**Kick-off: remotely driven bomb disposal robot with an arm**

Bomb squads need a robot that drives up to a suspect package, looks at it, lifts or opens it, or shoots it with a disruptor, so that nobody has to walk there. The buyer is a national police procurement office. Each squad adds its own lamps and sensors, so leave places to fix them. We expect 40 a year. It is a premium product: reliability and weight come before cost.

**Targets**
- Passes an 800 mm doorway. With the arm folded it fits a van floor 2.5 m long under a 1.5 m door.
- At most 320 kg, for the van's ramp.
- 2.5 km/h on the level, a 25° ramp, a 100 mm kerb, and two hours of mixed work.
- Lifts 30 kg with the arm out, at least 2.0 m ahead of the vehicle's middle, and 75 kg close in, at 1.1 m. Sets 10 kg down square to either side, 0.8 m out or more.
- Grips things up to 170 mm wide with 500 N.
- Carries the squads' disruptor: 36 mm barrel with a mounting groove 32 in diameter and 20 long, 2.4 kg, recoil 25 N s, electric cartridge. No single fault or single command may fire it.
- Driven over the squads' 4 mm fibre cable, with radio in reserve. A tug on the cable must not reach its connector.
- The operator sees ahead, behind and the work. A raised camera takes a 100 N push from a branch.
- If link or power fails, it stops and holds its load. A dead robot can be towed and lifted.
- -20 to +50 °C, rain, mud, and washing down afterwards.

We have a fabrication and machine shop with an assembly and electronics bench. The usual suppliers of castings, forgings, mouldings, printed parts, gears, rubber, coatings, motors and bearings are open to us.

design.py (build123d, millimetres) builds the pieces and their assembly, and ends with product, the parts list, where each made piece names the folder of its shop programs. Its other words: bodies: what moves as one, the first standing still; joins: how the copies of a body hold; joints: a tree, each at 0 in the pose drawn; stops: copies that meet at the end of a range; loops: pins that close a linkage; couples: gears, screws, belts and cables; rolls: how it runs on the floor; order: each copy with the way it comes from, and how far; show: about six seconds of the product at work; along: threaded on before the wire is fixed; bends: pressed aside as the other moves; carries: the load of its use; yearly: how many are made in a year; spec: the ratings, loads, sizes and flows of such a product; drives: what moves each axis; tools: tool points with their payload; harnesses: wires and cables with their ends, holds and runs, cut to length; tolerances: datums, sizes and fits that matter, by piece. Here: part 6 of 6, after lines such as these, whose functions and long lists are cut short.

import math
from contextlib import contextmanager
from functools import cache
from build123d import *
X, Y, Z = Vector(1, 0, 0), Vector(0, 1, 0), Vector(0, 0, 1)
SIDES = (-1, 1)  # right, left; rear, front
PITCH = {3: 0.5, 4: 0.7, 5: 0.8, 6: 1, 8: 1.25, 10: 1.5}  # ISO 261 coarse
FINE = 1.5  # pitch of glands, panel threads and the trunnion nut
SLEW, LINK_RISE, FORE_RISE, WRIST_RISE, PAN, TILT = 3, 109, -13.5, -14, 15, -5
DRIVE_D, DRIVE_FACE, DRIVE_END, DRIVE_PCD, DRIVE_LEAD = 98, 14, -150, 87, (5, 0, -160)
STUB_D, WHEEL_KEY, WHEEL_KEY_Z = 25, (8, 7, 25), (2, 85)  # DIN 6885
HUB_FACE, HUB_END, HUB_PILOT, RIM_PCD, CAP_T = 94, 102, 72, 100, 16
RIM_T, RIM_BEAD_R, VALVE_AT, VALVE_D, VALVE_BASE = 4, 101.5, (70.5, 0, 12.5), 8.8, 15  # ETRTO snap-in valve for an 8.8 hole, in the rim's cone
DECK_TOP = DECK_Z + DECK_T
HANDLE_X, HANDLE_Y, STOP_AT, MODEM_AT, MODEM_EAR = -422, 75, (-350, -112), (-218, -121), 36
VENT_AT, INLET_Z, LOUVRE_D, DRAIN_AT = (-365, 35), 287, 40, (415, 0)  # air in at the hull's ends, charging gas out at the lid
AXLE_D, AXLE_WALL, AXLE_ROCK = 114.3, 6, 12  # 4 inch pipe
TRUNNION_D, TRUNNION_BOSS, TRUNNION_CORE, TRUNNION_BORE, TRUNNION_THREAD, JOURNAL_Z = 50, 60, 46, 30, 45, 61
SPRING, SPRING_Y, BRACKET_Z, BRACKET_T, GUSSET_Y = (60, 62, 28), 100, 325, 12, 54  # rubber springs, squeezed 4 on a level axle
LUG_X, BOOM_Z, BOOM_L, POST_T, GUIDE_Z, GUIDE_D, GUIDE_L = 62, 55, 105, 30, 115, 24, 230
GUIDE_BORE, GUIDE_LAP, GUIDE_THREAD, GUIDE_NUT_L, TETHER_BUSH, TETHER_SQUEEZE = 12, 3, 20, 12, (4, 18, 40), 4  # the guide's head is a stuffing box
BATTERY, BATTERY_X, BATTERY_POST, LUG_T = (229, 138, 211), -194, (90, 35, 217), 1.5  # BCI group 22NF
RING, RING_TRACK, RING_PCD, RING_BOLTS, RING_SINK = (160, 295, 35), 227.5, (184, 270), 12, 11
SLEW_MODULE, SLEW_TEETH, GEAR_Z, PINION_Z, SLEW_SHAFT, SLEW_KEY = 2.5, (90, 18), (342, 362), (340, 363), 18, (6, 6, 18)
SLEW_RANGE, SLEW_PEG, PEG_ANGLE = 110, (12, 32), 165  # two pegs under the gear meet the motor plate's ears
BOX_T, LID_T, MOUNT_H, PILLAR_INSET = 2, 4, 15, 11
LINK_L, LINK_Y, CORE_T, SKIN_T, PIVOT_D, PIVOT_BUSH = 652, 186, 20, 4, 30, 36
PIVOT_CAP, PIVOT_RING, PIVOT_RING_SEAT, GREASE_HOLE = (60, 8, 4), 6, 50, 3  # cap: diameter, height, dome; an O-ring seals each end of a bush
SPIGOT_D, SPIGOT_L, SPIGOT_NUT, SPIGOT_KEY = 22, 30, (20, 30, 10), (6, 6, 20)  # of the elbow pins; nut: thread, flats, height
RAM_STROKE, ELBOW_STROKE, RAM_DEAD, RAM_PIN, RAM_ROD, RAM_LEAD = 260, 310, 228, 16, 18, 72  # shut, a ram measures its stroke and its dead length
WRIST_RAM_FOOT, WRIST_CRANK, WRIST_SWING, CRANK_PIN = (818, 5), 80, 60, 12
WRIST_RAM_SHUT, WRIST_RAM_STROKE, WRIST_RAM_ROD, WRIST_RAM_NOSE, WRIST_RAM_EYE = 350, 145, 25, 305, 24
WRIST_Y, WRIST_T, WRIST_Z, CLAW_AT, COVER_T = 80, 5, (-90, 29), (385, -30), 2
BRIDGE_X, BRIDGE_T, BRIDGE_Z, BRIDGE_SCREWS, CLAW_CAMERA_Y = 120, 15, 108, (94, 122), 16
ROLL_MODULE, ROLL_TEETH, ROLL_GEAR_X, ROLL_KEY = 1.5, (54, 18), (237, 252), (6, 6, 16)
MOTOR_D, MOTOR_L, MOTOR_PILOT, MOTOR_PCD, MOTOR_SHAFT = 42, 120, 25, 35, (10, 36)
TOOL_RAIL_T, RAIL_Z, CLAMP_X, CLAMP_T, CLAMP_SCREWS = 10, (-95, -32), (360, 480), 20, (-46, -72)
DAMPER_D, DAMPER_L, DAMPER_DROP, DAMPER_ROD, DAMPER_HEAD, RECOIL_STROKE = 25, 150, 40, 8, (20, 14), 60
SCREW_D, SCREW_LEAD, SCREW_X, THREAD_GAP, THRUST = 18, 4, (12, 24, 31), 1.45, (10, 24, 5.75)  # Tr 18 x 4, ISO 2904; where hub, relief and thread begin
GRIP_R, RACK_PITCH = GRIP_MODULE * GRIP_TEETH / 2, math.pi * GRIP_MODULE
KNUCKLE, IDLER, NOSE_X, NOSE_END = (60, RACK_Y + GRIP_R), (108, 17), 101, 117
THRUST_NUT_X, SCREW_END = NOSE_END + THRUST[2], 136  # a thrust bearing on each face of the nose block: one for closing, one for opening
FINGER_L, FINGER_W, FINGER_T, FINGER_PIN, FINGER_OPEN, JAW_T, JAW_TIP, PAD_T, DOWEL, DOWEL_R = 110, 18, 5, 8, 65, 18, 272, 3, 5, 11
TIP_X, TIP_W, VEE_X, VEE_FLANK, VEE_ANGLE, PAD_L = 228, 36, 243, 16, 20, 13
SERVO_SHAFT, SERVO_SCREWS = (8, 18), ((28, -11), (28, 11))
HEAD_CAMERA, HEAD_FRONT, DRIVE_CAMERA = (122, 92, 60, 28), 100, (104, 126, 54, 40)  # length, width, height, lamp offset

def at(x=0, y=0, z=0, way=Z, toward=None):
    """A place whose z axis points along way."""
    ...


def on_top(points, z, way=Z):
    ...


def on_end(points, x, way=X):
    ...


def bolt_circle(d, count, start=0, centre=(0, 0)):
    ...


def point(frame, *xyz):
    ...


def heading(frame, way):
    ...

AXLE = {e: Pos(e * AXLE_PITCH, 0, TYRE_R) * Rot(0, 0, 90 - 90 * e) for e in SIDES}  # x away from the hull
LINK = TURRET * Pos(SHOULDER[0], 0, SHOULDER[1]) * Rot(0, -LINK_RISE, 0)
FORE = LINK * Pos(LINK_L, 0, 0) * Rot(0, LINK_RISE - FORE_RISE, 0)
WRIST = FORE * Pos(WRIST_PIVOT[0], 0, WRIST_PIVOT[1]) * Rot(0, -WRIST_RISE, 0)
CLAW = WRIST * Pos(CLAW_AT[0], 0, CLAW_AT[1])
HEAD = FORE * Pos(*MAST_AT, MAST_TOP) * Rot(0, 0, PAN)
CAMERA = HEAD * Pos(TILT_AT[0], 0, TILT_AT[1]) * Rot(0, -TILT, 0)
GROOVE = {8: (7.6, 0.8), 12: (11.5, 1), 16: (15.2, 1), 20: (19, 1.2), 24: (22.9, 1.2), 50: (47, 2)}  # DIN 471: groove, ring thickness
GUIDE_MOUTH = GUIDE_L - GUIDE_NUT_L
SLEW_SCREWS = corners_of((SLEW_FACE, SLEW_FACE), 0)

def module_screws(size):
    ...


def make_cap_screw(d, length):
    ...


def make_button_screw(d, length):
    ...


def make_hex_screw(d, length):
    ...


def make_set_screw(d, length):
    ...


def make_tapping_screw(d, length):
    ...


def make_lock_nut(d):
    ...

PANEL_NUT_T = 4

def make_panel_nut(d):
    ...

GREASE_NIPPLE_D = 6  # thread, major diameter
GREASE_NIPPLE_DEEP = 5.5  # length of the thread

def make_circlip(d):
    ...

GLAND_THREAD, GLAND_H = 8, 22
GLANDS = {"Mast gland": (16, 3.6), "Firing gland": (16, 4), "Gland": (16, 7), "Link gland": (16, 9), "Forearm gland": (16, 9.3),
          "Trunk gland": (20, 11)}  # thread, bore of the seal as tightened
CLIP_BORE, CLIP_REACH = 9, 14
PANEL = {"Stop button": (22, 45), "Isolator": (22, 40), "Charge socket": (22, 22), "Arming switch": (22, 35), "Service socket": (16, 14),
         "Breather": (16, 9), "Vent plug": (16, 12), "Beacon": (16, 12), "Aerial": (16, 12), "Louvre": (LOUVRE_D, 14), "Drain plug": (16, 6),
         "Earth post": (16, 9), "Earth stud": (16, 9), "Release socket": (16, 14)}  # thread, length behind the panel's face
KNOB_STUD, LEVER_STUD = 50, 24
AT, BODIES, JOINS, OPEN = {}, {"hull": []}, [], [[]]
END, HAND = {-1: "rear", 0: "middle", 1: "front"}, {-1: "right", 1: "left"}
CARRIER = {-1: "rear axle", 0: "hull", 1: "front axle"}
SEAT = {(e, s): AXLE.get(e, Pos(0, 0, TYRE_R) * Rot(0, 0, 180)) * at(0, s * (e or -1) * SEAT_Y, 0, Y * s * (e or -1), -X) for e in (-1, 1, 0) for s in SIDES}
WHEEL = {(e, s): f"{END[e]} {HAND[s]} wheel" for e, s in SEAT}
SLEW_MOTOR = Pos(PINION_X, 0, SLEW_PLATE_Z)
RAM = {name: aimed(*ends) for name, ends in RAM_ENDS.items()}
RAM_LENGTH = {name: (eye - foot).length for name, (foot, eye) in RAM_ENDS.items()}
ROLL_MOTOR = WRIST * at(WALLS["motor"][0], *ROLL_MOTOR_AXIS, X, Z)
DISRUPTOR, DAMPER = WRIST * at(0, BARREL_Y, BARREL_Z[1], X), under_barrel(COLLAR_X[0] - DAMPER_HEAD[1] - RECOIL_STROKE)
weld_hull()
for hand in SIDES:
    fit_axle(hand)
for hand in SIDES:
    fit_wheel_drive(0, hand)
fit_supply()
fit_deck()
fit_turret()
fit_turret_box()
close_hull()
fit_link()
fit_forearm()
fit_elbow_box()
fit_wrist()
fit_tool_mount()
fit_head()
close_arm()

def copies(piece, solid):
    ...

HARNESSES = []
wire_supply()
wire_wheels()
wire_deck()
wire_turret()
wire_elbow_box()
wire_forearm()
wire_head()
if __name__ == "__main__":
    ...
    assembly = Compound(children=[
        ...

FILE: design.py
        *copies("Lock nut M10", make_lock_nut(10)),  # Lock nut M10
        *copies("Cap screw M6x20", make_cap_screw(6, 20)),  # Cap screw M6x20
        *copies("Cap screw M8x20", make_cap_screw(8, 20)),  # Cap screw M8x20
        *copies("Button screw M3x8", make_button_screw(3, 8)),  # Button screw M3x8
        *copies("Button screw M4x8", make_button_screw(4, 8)),  # Button screw M4x8
        *copies("Cap screw M6x12", make_cap_screw(6, 12)),  # Cap screw M6x12
        *copies("Panel nut M22", make_panel_nut(22)),  # Panel nut M22
        *copies("Set screw M6x40", make_set_screw(6, 40)),  # Set screw M6x40
        *copies("Hex screw M6x12", make_hex_screw(6, 12)),  # Hex screw M6x12
        *copies("Cap screw M8x16", make_cap_screw(8, 16)),  # Cap screw M8x16
        *copies("Panel nut M16", make_panel_nut(16)),  # Panel nut M16
        *copies("Panel nut M20", make_panel_nut(20)),  # Panel nut M20
        *copies("Panel nut M25", make_panel_nut(DAMPER_D)),  # Panel nut M25
        *copies("Panel nut M40", make_panel_nut(LOUVRE_D)),  # Panel nut M40
        *copies("Button screw M4x10", make_button_screw(4, 10)),  # Button screw M4x10
        *copies("Button screw M6x16", make_button_screw(6, 16)),  # Button screw M6x16
        *copies("Cap screw M10x35", make_cap_screw(10, 35)),  # Cap screw M10x35
        *copies("Cap screw M10x80", make_cap_screw(10, 80)),  # Cap screw M10x80
        *copies("Button screw M6x20", make_button_screw(6, 20)),  # Button screw M6x20
        *copies("Cap screw M8x50", make_cap_screw(8, 50)),  # Cap screw M8x50
        *copies("Cap screw M10x110", make_cap_screw(10, 110)),  # Cap screw M10x110
        *copies("Cap screw M5x60", make_cap_screw(5, 60)),  # Cap screw M5x60
        *copies("Button screw M3x12", make_button_screw(3, 12)),  # Button screw M3x12
        *copies("Tapping screw 2.9x16", make_tapping_screw(2.9, 16)),  # Tapping screw 2.9x16
        *copies("Cap screw M5x16", make_cap_screw(5, 16)),  # Cap screw M5x16
        *copies("Cap screw M4x40", make_cap_screw(4, 40)),  # Cap screw M4x40
        *copies("Lock nut M4", make_lock_nut(4)),  # Lock nut M4
        *copies("Lock nut M6", make_lock_nut(6)),  # Lock nut M6
        *copies("Button screw M10x20", make_button_screw(10, 20)),  # Button screw M10x20
        *copies("Button screw M10x35", make_button_screw(10, 35)),  # Button screw M10x35
        *copies("Cap screw M10x150", make_cap_screw(10, 150)),  # Cap screw M10x150
        *copies("Set screw M6x10", make_set_screw(6, 10)),  # Set screw M6x10
        *copies("Button screw M5x12", make_button_screw(5, 12)),  # Button screw M5x12
        *copies("Cap screw M8x30", make_cap_screw(8, 30)),  # Cap screw M8x30
        *copies("Button screw M5x16", make_button_screw(5, 16)),  # Button screw M5x16
        *copies("Circlip 24", make_circlip(GUIDE_D)),  # Circlip 24
        *copies("Circlip 16", make_circlip(16)),  # Circlip 16
        *copies("Button screw M6x12", make_button_screw(6, 12)),  # Button screw M6x12
        *copies("Circlip 20", make_circlip(20)),  # Circlip 20
        *copies("Button screw M5x20", make_button_screw(5, 20)),  # Button screw M5x20
        *copies("Circlip 50", make_circlip(50)),  # Circlip 50
        *copies("Cap screw M4x12", make_cap_screw(4, 12)),  # Cap screw M4x12
        *copies("Circlip 8", make_circlip(8)),  # Circlip 8
        *copies("Cap screw M5x20", make_cap_screw(5, 20)),  # Cap screw M5x20
        *copies("Button screw M4x16", make_button_screw(4, 16)),  # Button screw M4x16
        *copies("Cap screw M5x50", make_cap_screw(5, 50)),  # Cap screw M5x50
        *copies("Button screw M8x35", make_button_screw(8, 35)),  # Button screw M8x35
        *copies("Cap screw M4x20", make_cap_screw(4, 20)),  # Cap screw M4x20
        *copies("Button screw M8x20", make_button_screw(8, 20)),  # Button screw M8x20
        *copies("Circlip 12", make_circlip(12)),  # Circlip 12
        *copies("Cap screw M8x25", make_cap_screw(8, 25)),  # Cap screw M8x25
        *copies("Cap screw M4x25", make_cap_screw(4, 25)),  # Cap screw M4x25
        *copies("Cap screw M4x5", make_cap_screw(4, 5)),  # Cap screw M4x5
        *copies("Cap screw M4x8", make_cap_screw(4, 8)),  # Cap screw M4x8
        *copies("Cap screw M5x30", make_cap_screw(5, 30)),  # Cap screw M5x30
        *copies("Cap screw M6x30", make_cap_screw(6, 30)),  # Cap screw M6x30
        *copies("Set screw M6x8", make_set_screw(6, 8)),  # Set screw M6x8
        *copies("Button screw M3x16", make_button_screw(3, 16)),  # Button screw M3x16
        *copies("Set screw M4x16", make_set_screw(4, 16)),  # Set screw M4x16
        *copies("Set screw M4x12", make_set_screw(4, 12)),  # Set screw M4x12
        *copies("Button screw M4x12", make_button_screw(4, 12)),  # Button screw M4x12
    ])

# The product
TITANIUM, ALLOY, STRONG_ALLOY, SHEET_ALLOY = "titanium grade 2", "aluminium 6061-T6", "aluminium 7075-T6", "aluminium 5052-H32"
STAINLESS, TOUGH_STEEL, BRONZE = "stainless steel 303", "alloy steel 42CrMo4", "phosphor bronze"
PAINT, ANODISED, NYLON, RUBBER = "#171922 paint", "#171922 anodised aluminium", "#1b1d24 plastic", "black rubber"
MADE = {
    (TITANIUM, PAINT): "Hull floor, Left wall, Right wall, Hull end, Deck frame, Floor rib, Battery kerb, Pivot sleeve, Stop bracket, Drive seat, Axle tube, Trunnion, Tow lug, "
                       "Inner link skin, Outer link skin, Left forearm side, Right forearm side, Forearm top, Yoke floor, Rear rail, Elbow boss, Cross tube, "
                       "Forearm lug, Nose tube, Mast bracket, Mast socket, Left wrist plate, Right wrist plate, Stop gusset, Forearm diaphragm, Yoke rib, Accessory pad, Mast foot, Wrist sill",
    (ALLOY, PAINT): "Deck, Battery lid, Link brace",
    (ALLOY, ANODISED): "Hub housing, Tether post, Tether guide, Tether nut, Bulkhead, Pan case, Pan lid, Head cheek, Head bezel, Camera post, Wrist rear wall, "
                    "Wrist front wall, Camera bridge, Tool arm, Mast, Forearm stay",
    (STRONG_ALLOY, ANODISED): "Turret table, Turret cheek, Ram lug, Left link core, Right link core, Wrist crank, Roll spindle, Palm",
    (ALLOY, "aluminium"): "Tether boom, Slew motor plate, Slew motor post, Turret neck, Turret box pillar, Elbow box pillar, Wrist ram spacer, Drive camera bezel, "
                          "Wrist motor wall, Roll housing, Electronics tray, Mast block, Lens hood",
    (STRONG_ALLOY, "aluminium"): "Barrel clamp",
    (ALLOY, "#d9dee6 aluminium"): "Hub cap",
    (ALLOY, "#555b66 anodised aluminium"): "Tool rail",
    (SHEET_ALLOY, PAINT): "Hatch, Wheel guard, Turret skirt, Turret box, Turret lid, Elbow box, Elbow lid, Belly cover, Wrist top cover, Wrist bottom cover",
    (SHEET_ALLOY, "#d9dee6 aluminium"): "Inner rim, Outer rim",
    (STAINLESS, "stainless steel"): "Bearing spacer, Thrust washer, Journal sleeve, Pivot pin, Elbow pin, Recoil collar, Recoil collar cap",
    ("stainless steel 304", "stainless steel"): "Gasket stop, Pin keeper",
    (TOUGH_STEEL, "nickel"): "Hub",
    (TOUGH_STEEL, "blackened steel"): "Stub shaft, Slew gear, Slew pinion, Roll gear, Roll pinion, Rack nut, Finger sector, Palm plate, Drive link, Idler link, Jaw",
    (TOUGH_STEEL, "zinc steel"): "Link eye pin, Wrist ram pin, Wrist pin, Crank pin, Ram foot pin, Forearm eye pin, Palm pin, Jaw pin",
    (BRONZE, "bronze"): "Pivot bush, Wrist bush, Lead screw, Nose block, Pinion bridge",
    ("phenolic laminate", "#6b4526 plastic"): "Battery clamp",
    ("foam", RUBBER): "Deck gasket, Hatch gasket, Turret lid gasket, Elbow lid gasket, Battery pad, Wrist gasket, Pan gasket, Head gasket, Drive camera gasket",
    ("rubber EPDM", RUBBER): "Jaw pad",
    ("PA12", NYLON): "Vent hood, Head cowl, Head shell, Drive camera shell, Gear guard, Louvre baffle",
    ("FR4", "green"): "Drive board, Control board, Firing board",
}
PIECES = {name: {"folder": name.lower().replace(" ", "_"), "material": material, "finish": finish} for (material, finish), names in MADE.items() for name in names.split(", ")}


def thread(d, a, b, male=False):
    return {"male": male, "d": d, "pitch": PITCH.get(d, FINE), "from": list(a), "to": list(b)}


def tapped(d, depth, places):
    return [thread(d, place.position, point(place, 0, 0, -depth)) for place in places]


def buy(sold_as, material, finish, grams, threads=(), **more):
    """grams: the mass of each piece of the unit, by name; the threads are in the first."""
    for k, (name, mass) in enumerate(grams.items()):
        PIECES[name] = {"bought": sold_as, "material": material, "finish": more.get("moving", finish) if k else finish, "grams": mass}
        if threads and not k:
            PIECES[name]["threads"] = list(threads)


def buy_panel(name, sold_as, material, finish, grams):
    buy(sold_as, material, finish, {name: grams}, [thread(PANEL[name][0], (0, 0, 0), (0, 0, -PANEL[name][1]), True)])


STANDARD = {"Cap screw": "ISO4762", "Button screw": "ISO7380", "Hex screw": "ISO4017", "Set screw": "ISO4026", "Tapping screw": "TAPPING", "Lock nut": "ISO10511"}
for piece in AT:
    kind, _, size = piece.rpartition(" ")
    if kind in STANDARD:
        PIECES[piece] = {"bought": f"{STANDARD[kind]} {size}", "finish": "stainless steel"}
    elif kind == "Circlip":
        PIECES[piece] = {"bought": f"external circlip DIN 471 {size} x {GROOVE[int(size)][1]}", "material": "spring steel", "finish": "blackened steel", "flexible": True}
    elif kind == "Panel nut":
        buy(f"panel nut {size} x 1.5", "brass", "nickel", {piece: 6}, [thread(int(size[1:]), (0, 0, 0), (0, 0, PANEL_NUT_T))])
PIECES |= {"Standoff": {"bought": "STANDOFF M3x10"}, "Finger dowel": {"bought": "ISO2338 5x28"}, "Tilt dowel": {"bought": "ISO2338 8x20"},
           "Cross pin": {"bought": "ISO2338 4x18"}, "Dowel": {"bought": "ISO2338 6x20"}, "Link dowel": {"bought": "ISO2338 6x28"},
           "Slew dowel": {"bought": "ISO2338 12x50"}, "Slew peg": {"bought": "ISO2338 12x32"}, "Shear dowel": {"bought": "ISO2338 8x24"},
           "Pivot ring": {"bought": f"ORING {PIVOT_BUSH}x{PIVOT_RING}", "material": "rubber NBR", "finish": RUBBER}}
for piece, size, ends, male in (("Tether guide", GUIDE_THREAD, (GUIDE_MOUTH, GUIDE_MOUTH - GUIDE_NUT_L - 3), False), ("Tether nut", GUIDE_THREAD, (-3, -GUIDE_NUT_L), True),
                                ("Lead screw", THRUST[0], (THRUST_NUT_X - 3, SCREW_END), True)):
    PIECES[piece]["threads"] = [thread(size, *(Z * z for z in ends), male)]
for piece, (b, h, length) in {"Wheel key": WHEEL_KEY, "Slew key": SLEW_KEY, "Roll key": ROLL_KEY, "Elbow key": SPIGOT_KEY}.items():
    PIECES[piece] = {"bought": f"parallel key DIN 6885 A {b} x {h} x {length}", "material": "steel C45", "finish": "steel"}
buy("knobby tubeless tyre 16.5 x 6.5-8, 4 ply, 280 kg at 1.9 bar", "rubber NR", "#1d1f25 rubber", {"Tyre": 4300})
buy("snap-in tubeless valve with cap, for an 8.8 hole", "rubber EPDM", RUBBER, {"Tyre valve": 8})
buy("planetary gear motor 98 mm, 24 V 300 W, 75:1, 40 rpm idle, 70 N m at 32 rpm, peak 140 N m, spring brake, absolute encoder with one-wire output, hollow output 25", "steel", "black paint",
    {"Wheel gearmotor": 5900, "Wheel gearmotor output": 350}, tapped(6, 14, on_top(bolt_circle(DRIVE_PCD, 4, 45), DRIVE_FACE)), moving="steel")
buy("ball bearing 6206-2RS 30 x 62 x 16", "bearing steel", "steel", {"Hub bearing outer ring": 135, "Hub bearing inner ring": 65})
buy("ball bearing 6010-2RS 50 x 80 x 16", "bearing steel", "steel", {"Roll bearing outer ring": 170, "Roll bearing inner ring": 90})
buy("ball bearing 6805-2RS 25 x 37 x 7", "bearing steel", "steel", {"Pan bearing outer ring": 14, "Pan bearing inner ring": 8})
buy("needle thrust bearing AXK 1024 with one thin and one thick washer", "bearing steel", "steel", {"Thrust race": 3, "Thrust cage": 11})
buy("radial shaft seal DIN 3760 40 x 62 x 7", "rubber NBR", RUBBER, {"Hub seal": 20})
buy("radial shaft seal DIN 3760 60 x 72 x 7", "rubber NBR", RUBBER, {"Pivot seal": 15})
buy("PTFE-lined flanged bush 50 x 55 x 25, ISO 3547", "steel", "bronze", {"Trunnion bush": 95})
buy("self-locking shaft nut KM9 M45 x 1.5", "steel", "zinc steel", {"Trunnion nut": 120}, [thread(TRUNNION_THREAD, (0, 0, 0), (0, 0, 10))])
buy("thin hexagon nut ISO 8675 M20 x 1.5", "steel", "zinc steel", {"Elbow nut": 36}, [thread(SPIGOT_NUT[0], (0, 0, 0), (0, 0, SPIGOT_NUT[2]))])
buy("grease nipple M6, DIN 71412 A, straight", "zinc steel", "zinc steel", {"Grease nipple": 3.1}, [thread(GREASE_NIPPLE_D, (0, 0, -GREASE_NIPPLE_DEEP), (0, 0, 0), True)])
buy("rotary lip seal 8 x 14 x 4", "rubber NBR", RUBBER, {"Tilt seal": 0.5})
buy("shim ring DIN 988 4 x 8 x 1", "stainless steel", "stainless steel", {"Cover stop": 0.3})
buy("steel-backed PTFE-lined wrapped bush 36 x 40 x 20", "steel", "zinc steel", {"Barrel bush": 36})
buy("hollow rubber spring 60 x 62 with one M10 stud, 280 N/mm, 30 travel", "rubber NR", RUBBER, {"Axle spring": 230}, [thread(10, (0, 0, 0), (0, 0, SPRING[2]), True)])
buy("rubber mount 15 x 15 with two M4 studs", "rubber NR", RUBBER, {"Box mount": 8},
    [thread(4, (0, 0, 0), (0, 0, -10), True), thread(4, (0, 0, MOUNT_H), (0, 0, MOUNT_H + 10), True)])
buy("sealed crossed roller slewing bearing 160 x 295 x 35, through holes, static 173 kN", "bearing steel", "ground steel", {"Slewing outer ring": 6550, "Slewing inner ring": 4850})
buy("worm gear motor 24 V 100 W, 360:1, 8.3 rpm, 55 N m, peak 85 N m, self-locking, multi-turn absolute encoder with one-wire output, through shaft", "steel", "grey paint",
    {"Slew gearmotor": 4000, "Slew gearmotor shaft": 365}, tapped(6, 12, on_top(SLEW_SCREWS, 0)), moving="steel")
for stroke, grams in ((RAM_STROKE, {"Right ram": 4800, "Left ram": 4800, "Ram rod": 900}), (ELBOW_STROKE, {"Elbow ram": 5150, "Elbow ram rod": 1000})):
    buy(f"in-line ball screw linear actuator 24 V 200 W, 8000 N, peak 10000 N, 12 mm/s, stroke {stroke}, brake, end switches, stroke sensor, PTFE-lined eyes", "aluminium", "#8f97a3 aluminium", grams)
buy(f"ball screw linear actuator with parallel motor 24 V 120 W, 8000 N, peak 10000 N, 8 mm/s, stroke {WRIST_RAM_STROKE}, brake, end switches, stroke sensor, PTFE-lined eyes", "aluminium", "aluminium",
    {"Wrist ram": 2900, "Wrist ram rod": 700})
for piece in ("Ram rod", "Elbow ram rod", "Wrist ram rod"):
    PIECES[piece] |= {"material": "steel", "finish": "chrome"}
for piece, sold_as, grams in (("Claw gearmotor", "80 W, 125:1, 40 rpm", (720, 20)), ("Roll gearmotor", "50 W, 125:1, 25 rpm, spring brake", (860, 28))):
    buy(f"planetary gear motor 42 mm, 24 V {sold_as}, 12 N m, peak 18 N m, multi-turn absolute encoder with one-wire output, shaft 10 with cross hole", "steel", "steel",
        {piece: grams[0], piece + " shaft": grams[1]}, tapped(4, 9, on_top(bolt_circle(MOTOR_PCD, 4, 45), 0)))
buy("serial bus servo 24 V, 3 N m at 0.85 A, 350:1, magnetic encoder", "aluminium", "black plastic", {"Servo": 95, "Servo shaft": 10}, tapped(3, 8, on_top(SERVO_SCREWS, 0)), moving="steel")
buy("capsule slip ring 32 mm, 6 ways of 5 A", "aluminium", "black plastic", {"Slip ring": 55, "Slip ring rotor": 15})
for piece, size, sold_as in (("Drive camera module", DRIVE_CAMERA, "wide-angle"), ("Head module", HEAD_CAMERA, "zoom")):
    buy(f"sealed {sold_as} camera module with two LED lamps and a face gasket, one-wire serial control, 12 V 5 W", "aluminium", "#2a3550 plastic", {piece: 120}, tapped(3, 7.5, on_end(module_screws(size), 0)))
buy("sealed box camera with LED ring, one-wire serial control, 12 V 4 W", "aluminium", PAINT, {"Claw camera": 240}, tapped(4, 8, on_end([(s * CLAW_CAMERA_Y, 0) for s in SIDES], 0, -X)))
buy("sealed lead-acid AGM battery 12 V 55 Ah, group 22NF, M6 posts", "ABS", "dark grey plastic", {"Battery": 17500},
    tapped(6, 14, on_top([(e * BATTERY_POST[0], BATTERY_POST[1]) for e in SIDES], BATTERY_POST[2])))

buy("battery post fuse 100 A 58 V in an insulated holder", "PA6", "black plastic", {"Main fuse": 70})
buy("battery post cover", "rubber EPDM", RUBBER, {"Post cap": 5})
buy("fuse holder with 15 A fuse and a feed-through terminal, 32 V", "PA6", "black plastic", {"Charge fuse": 110})
buy("self-clinching snap-top standoff 4.2 x 10 for a 3.2 hole", "stainless steel", "stainless steel", {"Snap standoff": 1})
buy("self-adhesive thermal gap pad 140 x 20 x 6.5, 5 W/mK", "silicone", "grey rubber", {"Heat pad": 50})
buy("DC contactor 120 A, coil 24 V 4 W", "PA6", "grey plastic", {"Contactor": 330})
buy("two-pole fused distribution block, 5 x 30 A and 5 A", "PA6", "blue plastic", {"Distribution block": 240})
buy("fibre modem with video encoder, sealed LC socket, base gasket, 12 V 3 W", "aluminium", PAINT, {"Fibre modem": 110})
buy("radio modem with video transmitter, base gasket, 12 V 6 W", "aluminium", PAINT, {"Radio": 190})
buy_panel("Stop button", "emergency stop button 22 mm, twist release, 1 NC, 24 V 3 A", "PA6", "#7a1d22 plastic", 60)
buy_panel("Isolator", "battery isolator switch 24 V 125 A, 22 mm panel hole", "PA6", "black plastic", 120)
buy_panel("Charge socket", "charging socket 24 V 10 A with cap and fuse, 22 mm panel hole", "brass", "nickel", 70)
buy_panel("Arming switch", "key switch 22 mm, 1 NO, 24 V 3 A", "brass", "nickel", 70)
buy_panel("Service socket", "circular panel socket M16, 8 pins, with cap", "brass", "nickel", 35)
buy_panel("Breather", "desiccant breather M16 x 1.5", "aluminium", "aluminium", 70)
buy_panel("Vent plug", "membrane vent plug M16 x 1.5", "PA6", "black plastic", 6)
buy_panel("Louvre", "hooded louvre vent M40 x 1.5, 8 cm2 free", "PA6", "black plastic", 20)
buy_panel("Drain plug", "screw plug M16 x 1.5 with captive seal", "stainless steel", "stainless steel", 15)
buy_panel("Earth post", "earthing post with thumb nut, M16 x 1.5, with an M6 stud and nut on each side", "brass", "nickel", 60)
buy_panel("Earth stud", "feed-through earthing stud M16 x 1.5, with an M6 stud and nut on each side", "brass", "nickel", 36)
buy_panel("Release socket", "circular panel socket M16, 4 pins of 5 A, with cap", "brass", "nickel", 35)
buy_panel("Beacon", "LED beacon 24 V 2 W on an aluminium base, M16 stud", "aluminium", "white plastic", 70)
buy_panel("Aerial", "whip aerial 400 mm with spring base, M16 stud", "steel", "black plastic", 130)
for piece, (size, bore) in GLANDS.items():
    buy(f"cable gland M{size} x 1.5 for {bore} mm", "brass", "black plastic", {piece: 1.5 * size}, [thread(size, (0, 0, 0), (0, 0, -GLAND_THREAD), True)])
buy("push-in rubber cord grip for a 9 hole and 3 mm cable", "rubber EPDM", RUBBER, {"Cord grip": 1})
buy("split rubber strain relief bush 4 x 18 x 40, 80 Shore A", "rubber EPDM", RUBBER, {"Tether bush": 11})
buy(f"rubber grommet for a 12 hole in a {COVER_T} wall and 4 mm cable", "rubber EPDM", RUBBER, {"Grommet": 1})
PIECES["Grommet"]["flexible"] = True
buy("rubber sleeve 20 x 24 x 10", "rubber EPDM", RUBBER, {"Slip ring sleeve": 2})
buy(f"rubber-lined P-clip {CLIP_BORE} x 12", "stainless steel", RUBBER, {"Cable clip": 6})
buy("bonded cable tie mount 20 x 20", "PA6", "black plastic", {"Tie mount": 1})
buy("bow handle 150 x 16, tapped M8", "aluminium", PAINT, {"Lifting handle": 105}, tapped(8, 15, on_top([(0, s * HANDLE_Y) for s in SIDES], 0, -Z)))
buy("water-jet disruptor, 36 mm barrel with mounting groove and case terminal, electric cartridge of 1.5 ohm, recoil 25 N s", "stainless steel", "stainless steel", {"Disruptor": 2400})
buy(f"hydraulic recoil damper M25 x 1.5, stroke {RECOIL_STROKE}, 200 J, orificed for 3 kg at 9 m/s, return spring 60 to 110 N", "steel", "nickel",
    {"Recoil damper": 400, "Recoil damper rod": 60}, [thread(DAMPER_D, (0, 0, 0), (0, 0, -DAMPER_L), True)], moving="chrome")
PIECES["Recoil damper rod"]["threads"] = tapped(6, 12, [at(z=RECOIL_STROKE + DAMPER_HEAD[1])])
buy("star knob 34 with stud M6 x 50", "PA6", "black plastic", {"Clamp knob": 20}, [thread(6, (0, 0, 0), (0, 0, -KNOB_STUD), True)])
buy("ball-ended clamping lever with stud M8 x 24", "steel", "blackened steel", {"Clamp lever": 140}, [thread(8, (0, 0, 0), (0, 0, -LEVER_STUD), True)])


def hinge(name, on, moves, place, way, span=None, **more):
    joint = {"name": name, "type": "hinge", "on": on, "moves": moves, "at": list(place.position), "axis": list(heading(place, way)), **more}
    return joint | {"range": list(span)} if span else joint


def pin_loop(a, b, place, way):
    return {"between": [a, b], "at": list(place.position), "axis": list(heading(place, way))}


def drive(joint, case, output, rated, peak, speed, brake=True):
    return {"joint": joint, "by": [case, output], "rated": rated, "peak": peak, "speed": speed, "brake": brake}


RACK_FEED = math.radians(GRIP_R)  # mm a degree
JOINTS = [hinge(CARRIER[e], "hull", CARRIER[e], AXLE[e], X, (-AXLE_ROCK, AXLE_ROCK), holds_by="load") for e in SIDES]  # the ground rocks them against their springs
JOINTS += [hinge(WHEEL[e, s], CARRIER[e], WHEEL[e, s], SEAT[e, s] * Pos(0, 0, HUB_FACE + RIM_T), Z * s) for e, s in SEAT]
JOINTS += [hinge("turret", "hull", "turret", Pos(0, 0, DECK_TOP + RING[2] / 2), Z, [s * SLEW_RANGE - SLEW for s in SIDES]),
           hinge("slew pinion", "hull", "slew pinion", SLEW_MOTOR, Z),
           hinge("shoulder pivot", "turret", "link", LINK, Y, (-43, 65)),  # 29 to 135 degrees above rearward horizontal, by the rams' stroke
           hinge("elbow pivot", "link", "forearm", FORE, -Y, (-36, 65)),  # over all of it 30 kg asks 5.1 kN of the ram at most
           hinge("wrist pivot", "forearm", "wrist", WRIST, -Y, (-WRIST_SWING - WRIST_RISE, WRIST_SWING - WRIST_RISE)),
           hinge("claw roll", "wrist", "claw", CLAW, X),
           hinge("roll pinion", "wrist", "roll pinion", ROLL_MOTOR, Z),
           hinge("lead screw", "claw", "lead screw", CLAW, X),
           hinge("rack nut", "claw", "rack nut", CLAW * Pos(KNUCKLE[0], 0, 0), X, (0, RACK_FEED * FINGER_OPEN), type="slide"),
           hinge("recoil", "wrist", "barrel", DISRUPTOR * Pos(0, 0, sum(CLAMP_X) / 2), -Z, (0, RECOIL_STROKE), type="slide", holds_by="load"),  # the shot moves it
           hinge("pan", "forearm", "head", HEAD, Z, (-170 - PAN, 170 - PAN)),
           hinge("tilt", "head", "camera", CAMERA, -Y, (-70 - TILT, 80 - TILT))]
LOOPS, RAM_SWING = [], {"link": (-37, 69), "forearm": (-47, 74), "wrist": (-7, 1)}
for ram, axis, foot, load, stroke in (("right ram", "shoulder", "turret", "link", RAM_STROKE), ("left ram", "shoulder twin", "turret", "link", RAM_STROKE),
                                      ("elbow ram", "elbow", "turret", "forearm", ELBOW_STROKE), ("wrist ram", "wrist", "forearm", "wrist", WRIST_RAM_STROKE)):
    spare = (WRIST_RAM_SHUT if load == "wrist" else stroke + RAM_DEAD) - RAM_LENGTH[ram]
    JOINTS += [hinge(ram + " foot", foot, ram, RAM[ram], Y, RAM_SWING[load]), hinge(axis, ram, ram + " rod", RAM[ram], Z, (spare, spare + stroke), type="slide")]
    LOOPS.append(pin_loop(ram + " rod", load, RAM[ram] * Pos(0, 0, RAM_LENGTH[ram]), Y))
for hand in SIDES:
    finger, idler, jaw = (f"{HAND[hand]} {name}" for name in ("finger", "idler", "jaw"))
    knuckle, pivot = (CLAW * Pos(x, hand * y, 0) for x, y in (KNUCKLE, IDLER))
    JOINTS += [hinge("grip" if hand > 0 else finger, "claw", finger, knuckle, Z * hand, (0, FINGER_OPEN)), hinge(idler, "claw", idler, pivot, Z * hand, (0, FINGER_OPEN)),
               hinge(jaw, finger, jaw, knuckle * Pos(FINGER_L, 0, 0), -Z * hand, (0, FINGER_OPEN))]
    LOOPS.append(pin_loop(idler, jaw, pivot * Pos(FINGER_L, 0, 0), Z))

product = {
    "name": "Six-wheel bomb disposal robot",
    "yearly": 40,
    "pieces": {name: PIECES[name] for name in AT},
    "bodies": BODIES,
    "joins": JOINS,
    "joints": JOINTS,
    "loops": LOOPS,
    "stops": [{"joint": CARRIER[e], "at": s * AXLE_ROCK, "between": [f"Axle tube-{1 + (e > 0)}", f"Stop gusset-{1 + 2 * (e > 0) + (s > 0)}"]} for e in SIDES for s in SIDES]
    + [{"joint": "turret", "at": s * SLEW_RANGE - SLEW, "between": [f"Slew peg-{1 + (s < 0)}", "Slew motor plate-1"]} for s in SIDES]
    + [{"joint": "recoil", "at": 0, "between": ["Recoil collar-1", "Barrel clamp-2"]},
       {"joint": "recoil", "at": RECOIL_STROKE, "between": ["Recoil damper rod-1", "Recoil damper-1"]}],
    "bends": [[f"Axle spring-{k + 1}", f"Axle tube-{1 + k // 2}"] for k in range(len(AT["Axle spring"]))],
    "couples": [{"follows": "slew pinion", "drive": "turret", "ratio": -SLEW_TEETH[0] / SLEW_TEETH[1], "between": ["Slew pinion-1", "Slew gear-1"]},
                {"follows": "roll pinion", "drive": "claw roll", "ratio": -ROLL_TEETH[0] / ROLL_TEETH[1], "between": ["Roll pinion-1", "Roll gear-1"]},
                {"follows": "rack nut", "drive": "grip", "ratio": RACK_FEED, "between": ["Rack nut-1", "Finger sector-2"]},
                {"follows": "right finger", "drive": "rack nut", "ratio": 1 / RACK_FEED, "between": ["Finger sector-1", "Rack nut-1"]},
                {"follows": "lead screw", "drive": "rack nut", "ratio": -360 / SCREW_LEAD, "between": ["Lead screw-1", "Rack nut-1"]}],
    "rolls": {"along": [1, 0, 0], "wheels": [[wheel, f"Tyre-{k}"] for k, wheel in enumerate(WHEEL.values(), 1)]},
    "drives": [drive(wheel, f"Wheel gearmotor-{k}", f"Wheel gearmotor output-{k}", 70, 140, 240) for k, wheel in enumerate(WHEEL.values(), 1)] + [
        drive("turret", "Slew gearmotor-1", "Slew gearmotor shaft-1", 250, 400, 10),  # its brake is the self-locking worm
        drive("shoulder", "Right ram-1", "Ram rod-1", 8000, 10000, 12),
        drive("shoulder twin", "Left ram-1", "Ram rod-2", 8000, 10000, 12),
        drive("elbow", "Elbow ram-1", "Elbow ram rod-1", 8000, 10000, 12),
        drive("wrist", "Wrist ram-1", "Wrist ram rod-1", 8000, 10000, 8),
        drive("claw roll", "Roll gearmotor-1", "Roll gearmotor shaft-1", 33, 50, 50),
        drive("grip", "Claw gearmotor-1", "Claw gearmotor shaft-1", 66, 100, 6),  # 600 N at each jaw; its brake is the self-locking screw
        drive("pan", "Servo-1", "Servo shaft-1", 3, 4, 30, brake=False),
        drive("tilt", "Servo-2", "Servo shaft-2", 3, 4, 30, brake=False)],
    # Load chart: both end axles rock, so the hull stands firm only on the diamond between their pivots and the middle tyres, |x| / 535 + |y| / 275 = 1. From the joints' angles,
    # the rams' currents and the tilt sensor the controller finds where the weight bears, and stops lift, reach and slew where that sum reaches 0.82, at 440 ahead or at 180 abeam.
    # It also bars wrist angles at which the wrist's ram can't hold the load.
    # With the arm's own moment taken as at full reach, 30 kg may slew less than 1 degree at 2.3 m, 7 at 1.5 m and 13 at 1 m, and 10 kg 14 degrees at 2.3 m.
    # Within 0.9 m 10 kg may go all the way: there the weight bears at most 180 from the middle, which never brings the sum above 0.74.
    # Straight ahead it takes 30 kg at 2.3 m (48 put it on its nose), 50 kg at 1.7 m and 75 kg at 1.3 m. Inside the chart it heels less than 3 degrees.
    "tools": [{"on": "Palm-1", "at": list(point(CLAW, VEE_X, 0, 0)), "payload_kg": 30}],
    # Pieces that share two dowels are clamped up and reamed through at once, and stay a set.
    "tolerances": {"together": [*([f"{hand} link core", f"{layer} link skin"] for hand in ("Left", "Right") for layer in ("Inner", "Outer")),
                                ["Deck", "Slew motor plate"], ["Turret table", "Turret cheek"], ["Turret table", "Ram lug"],
                                ["Wrist rear wall", "Left wrist plate"], ["Wrist rear wall", "Right wrist plate"],
                                ["Tool arm", "Left wrist plate"], ["Tool arm", "Tool rail"], ["Finger sector", "Drive link"]]},
    "order": OPEN[0],
    "harnesses": HARNESSES,
    "show": [{"move": {"roll": 500, "shoulder": 60, "elbow": 45, "pan": -30}, "seconds": 1.5},
             {"move": {"turret": -20, "shoulder": -90, "elbow": 0, "wrist": 8, "grip": 60, "pan": 0, "tilt": -10}, "seconds": 1.5},
             {"move": {"recoil": 55}, "seconds": 0.1},
             {"move": {"recoil": 0}, "seconds": 0.3},
             {"move": {"grip": 15}, "seconds": 0.7},
             {"move": {"elbow": 130, "shoulder": -20, "wrist": -15, "claw roll": 180, "turret": 35}, "seconds": 1.8},
             {"move": {"roll": 0, "shoulder": 0, "elbow": 0, "wrist": 0, "turret": 0, "grip": 0, "tilt": 0}, "seconds": 1.5}],
    "carries": [{"on": ["Jaw-1", "Jaw-2"], "newtons": 300}],
    "spec": {"grams": 275000, "volts": 24, "loads": [{"on": "Palm-1", "newtons": 750, "way": [0, 0, -1]}]},
}
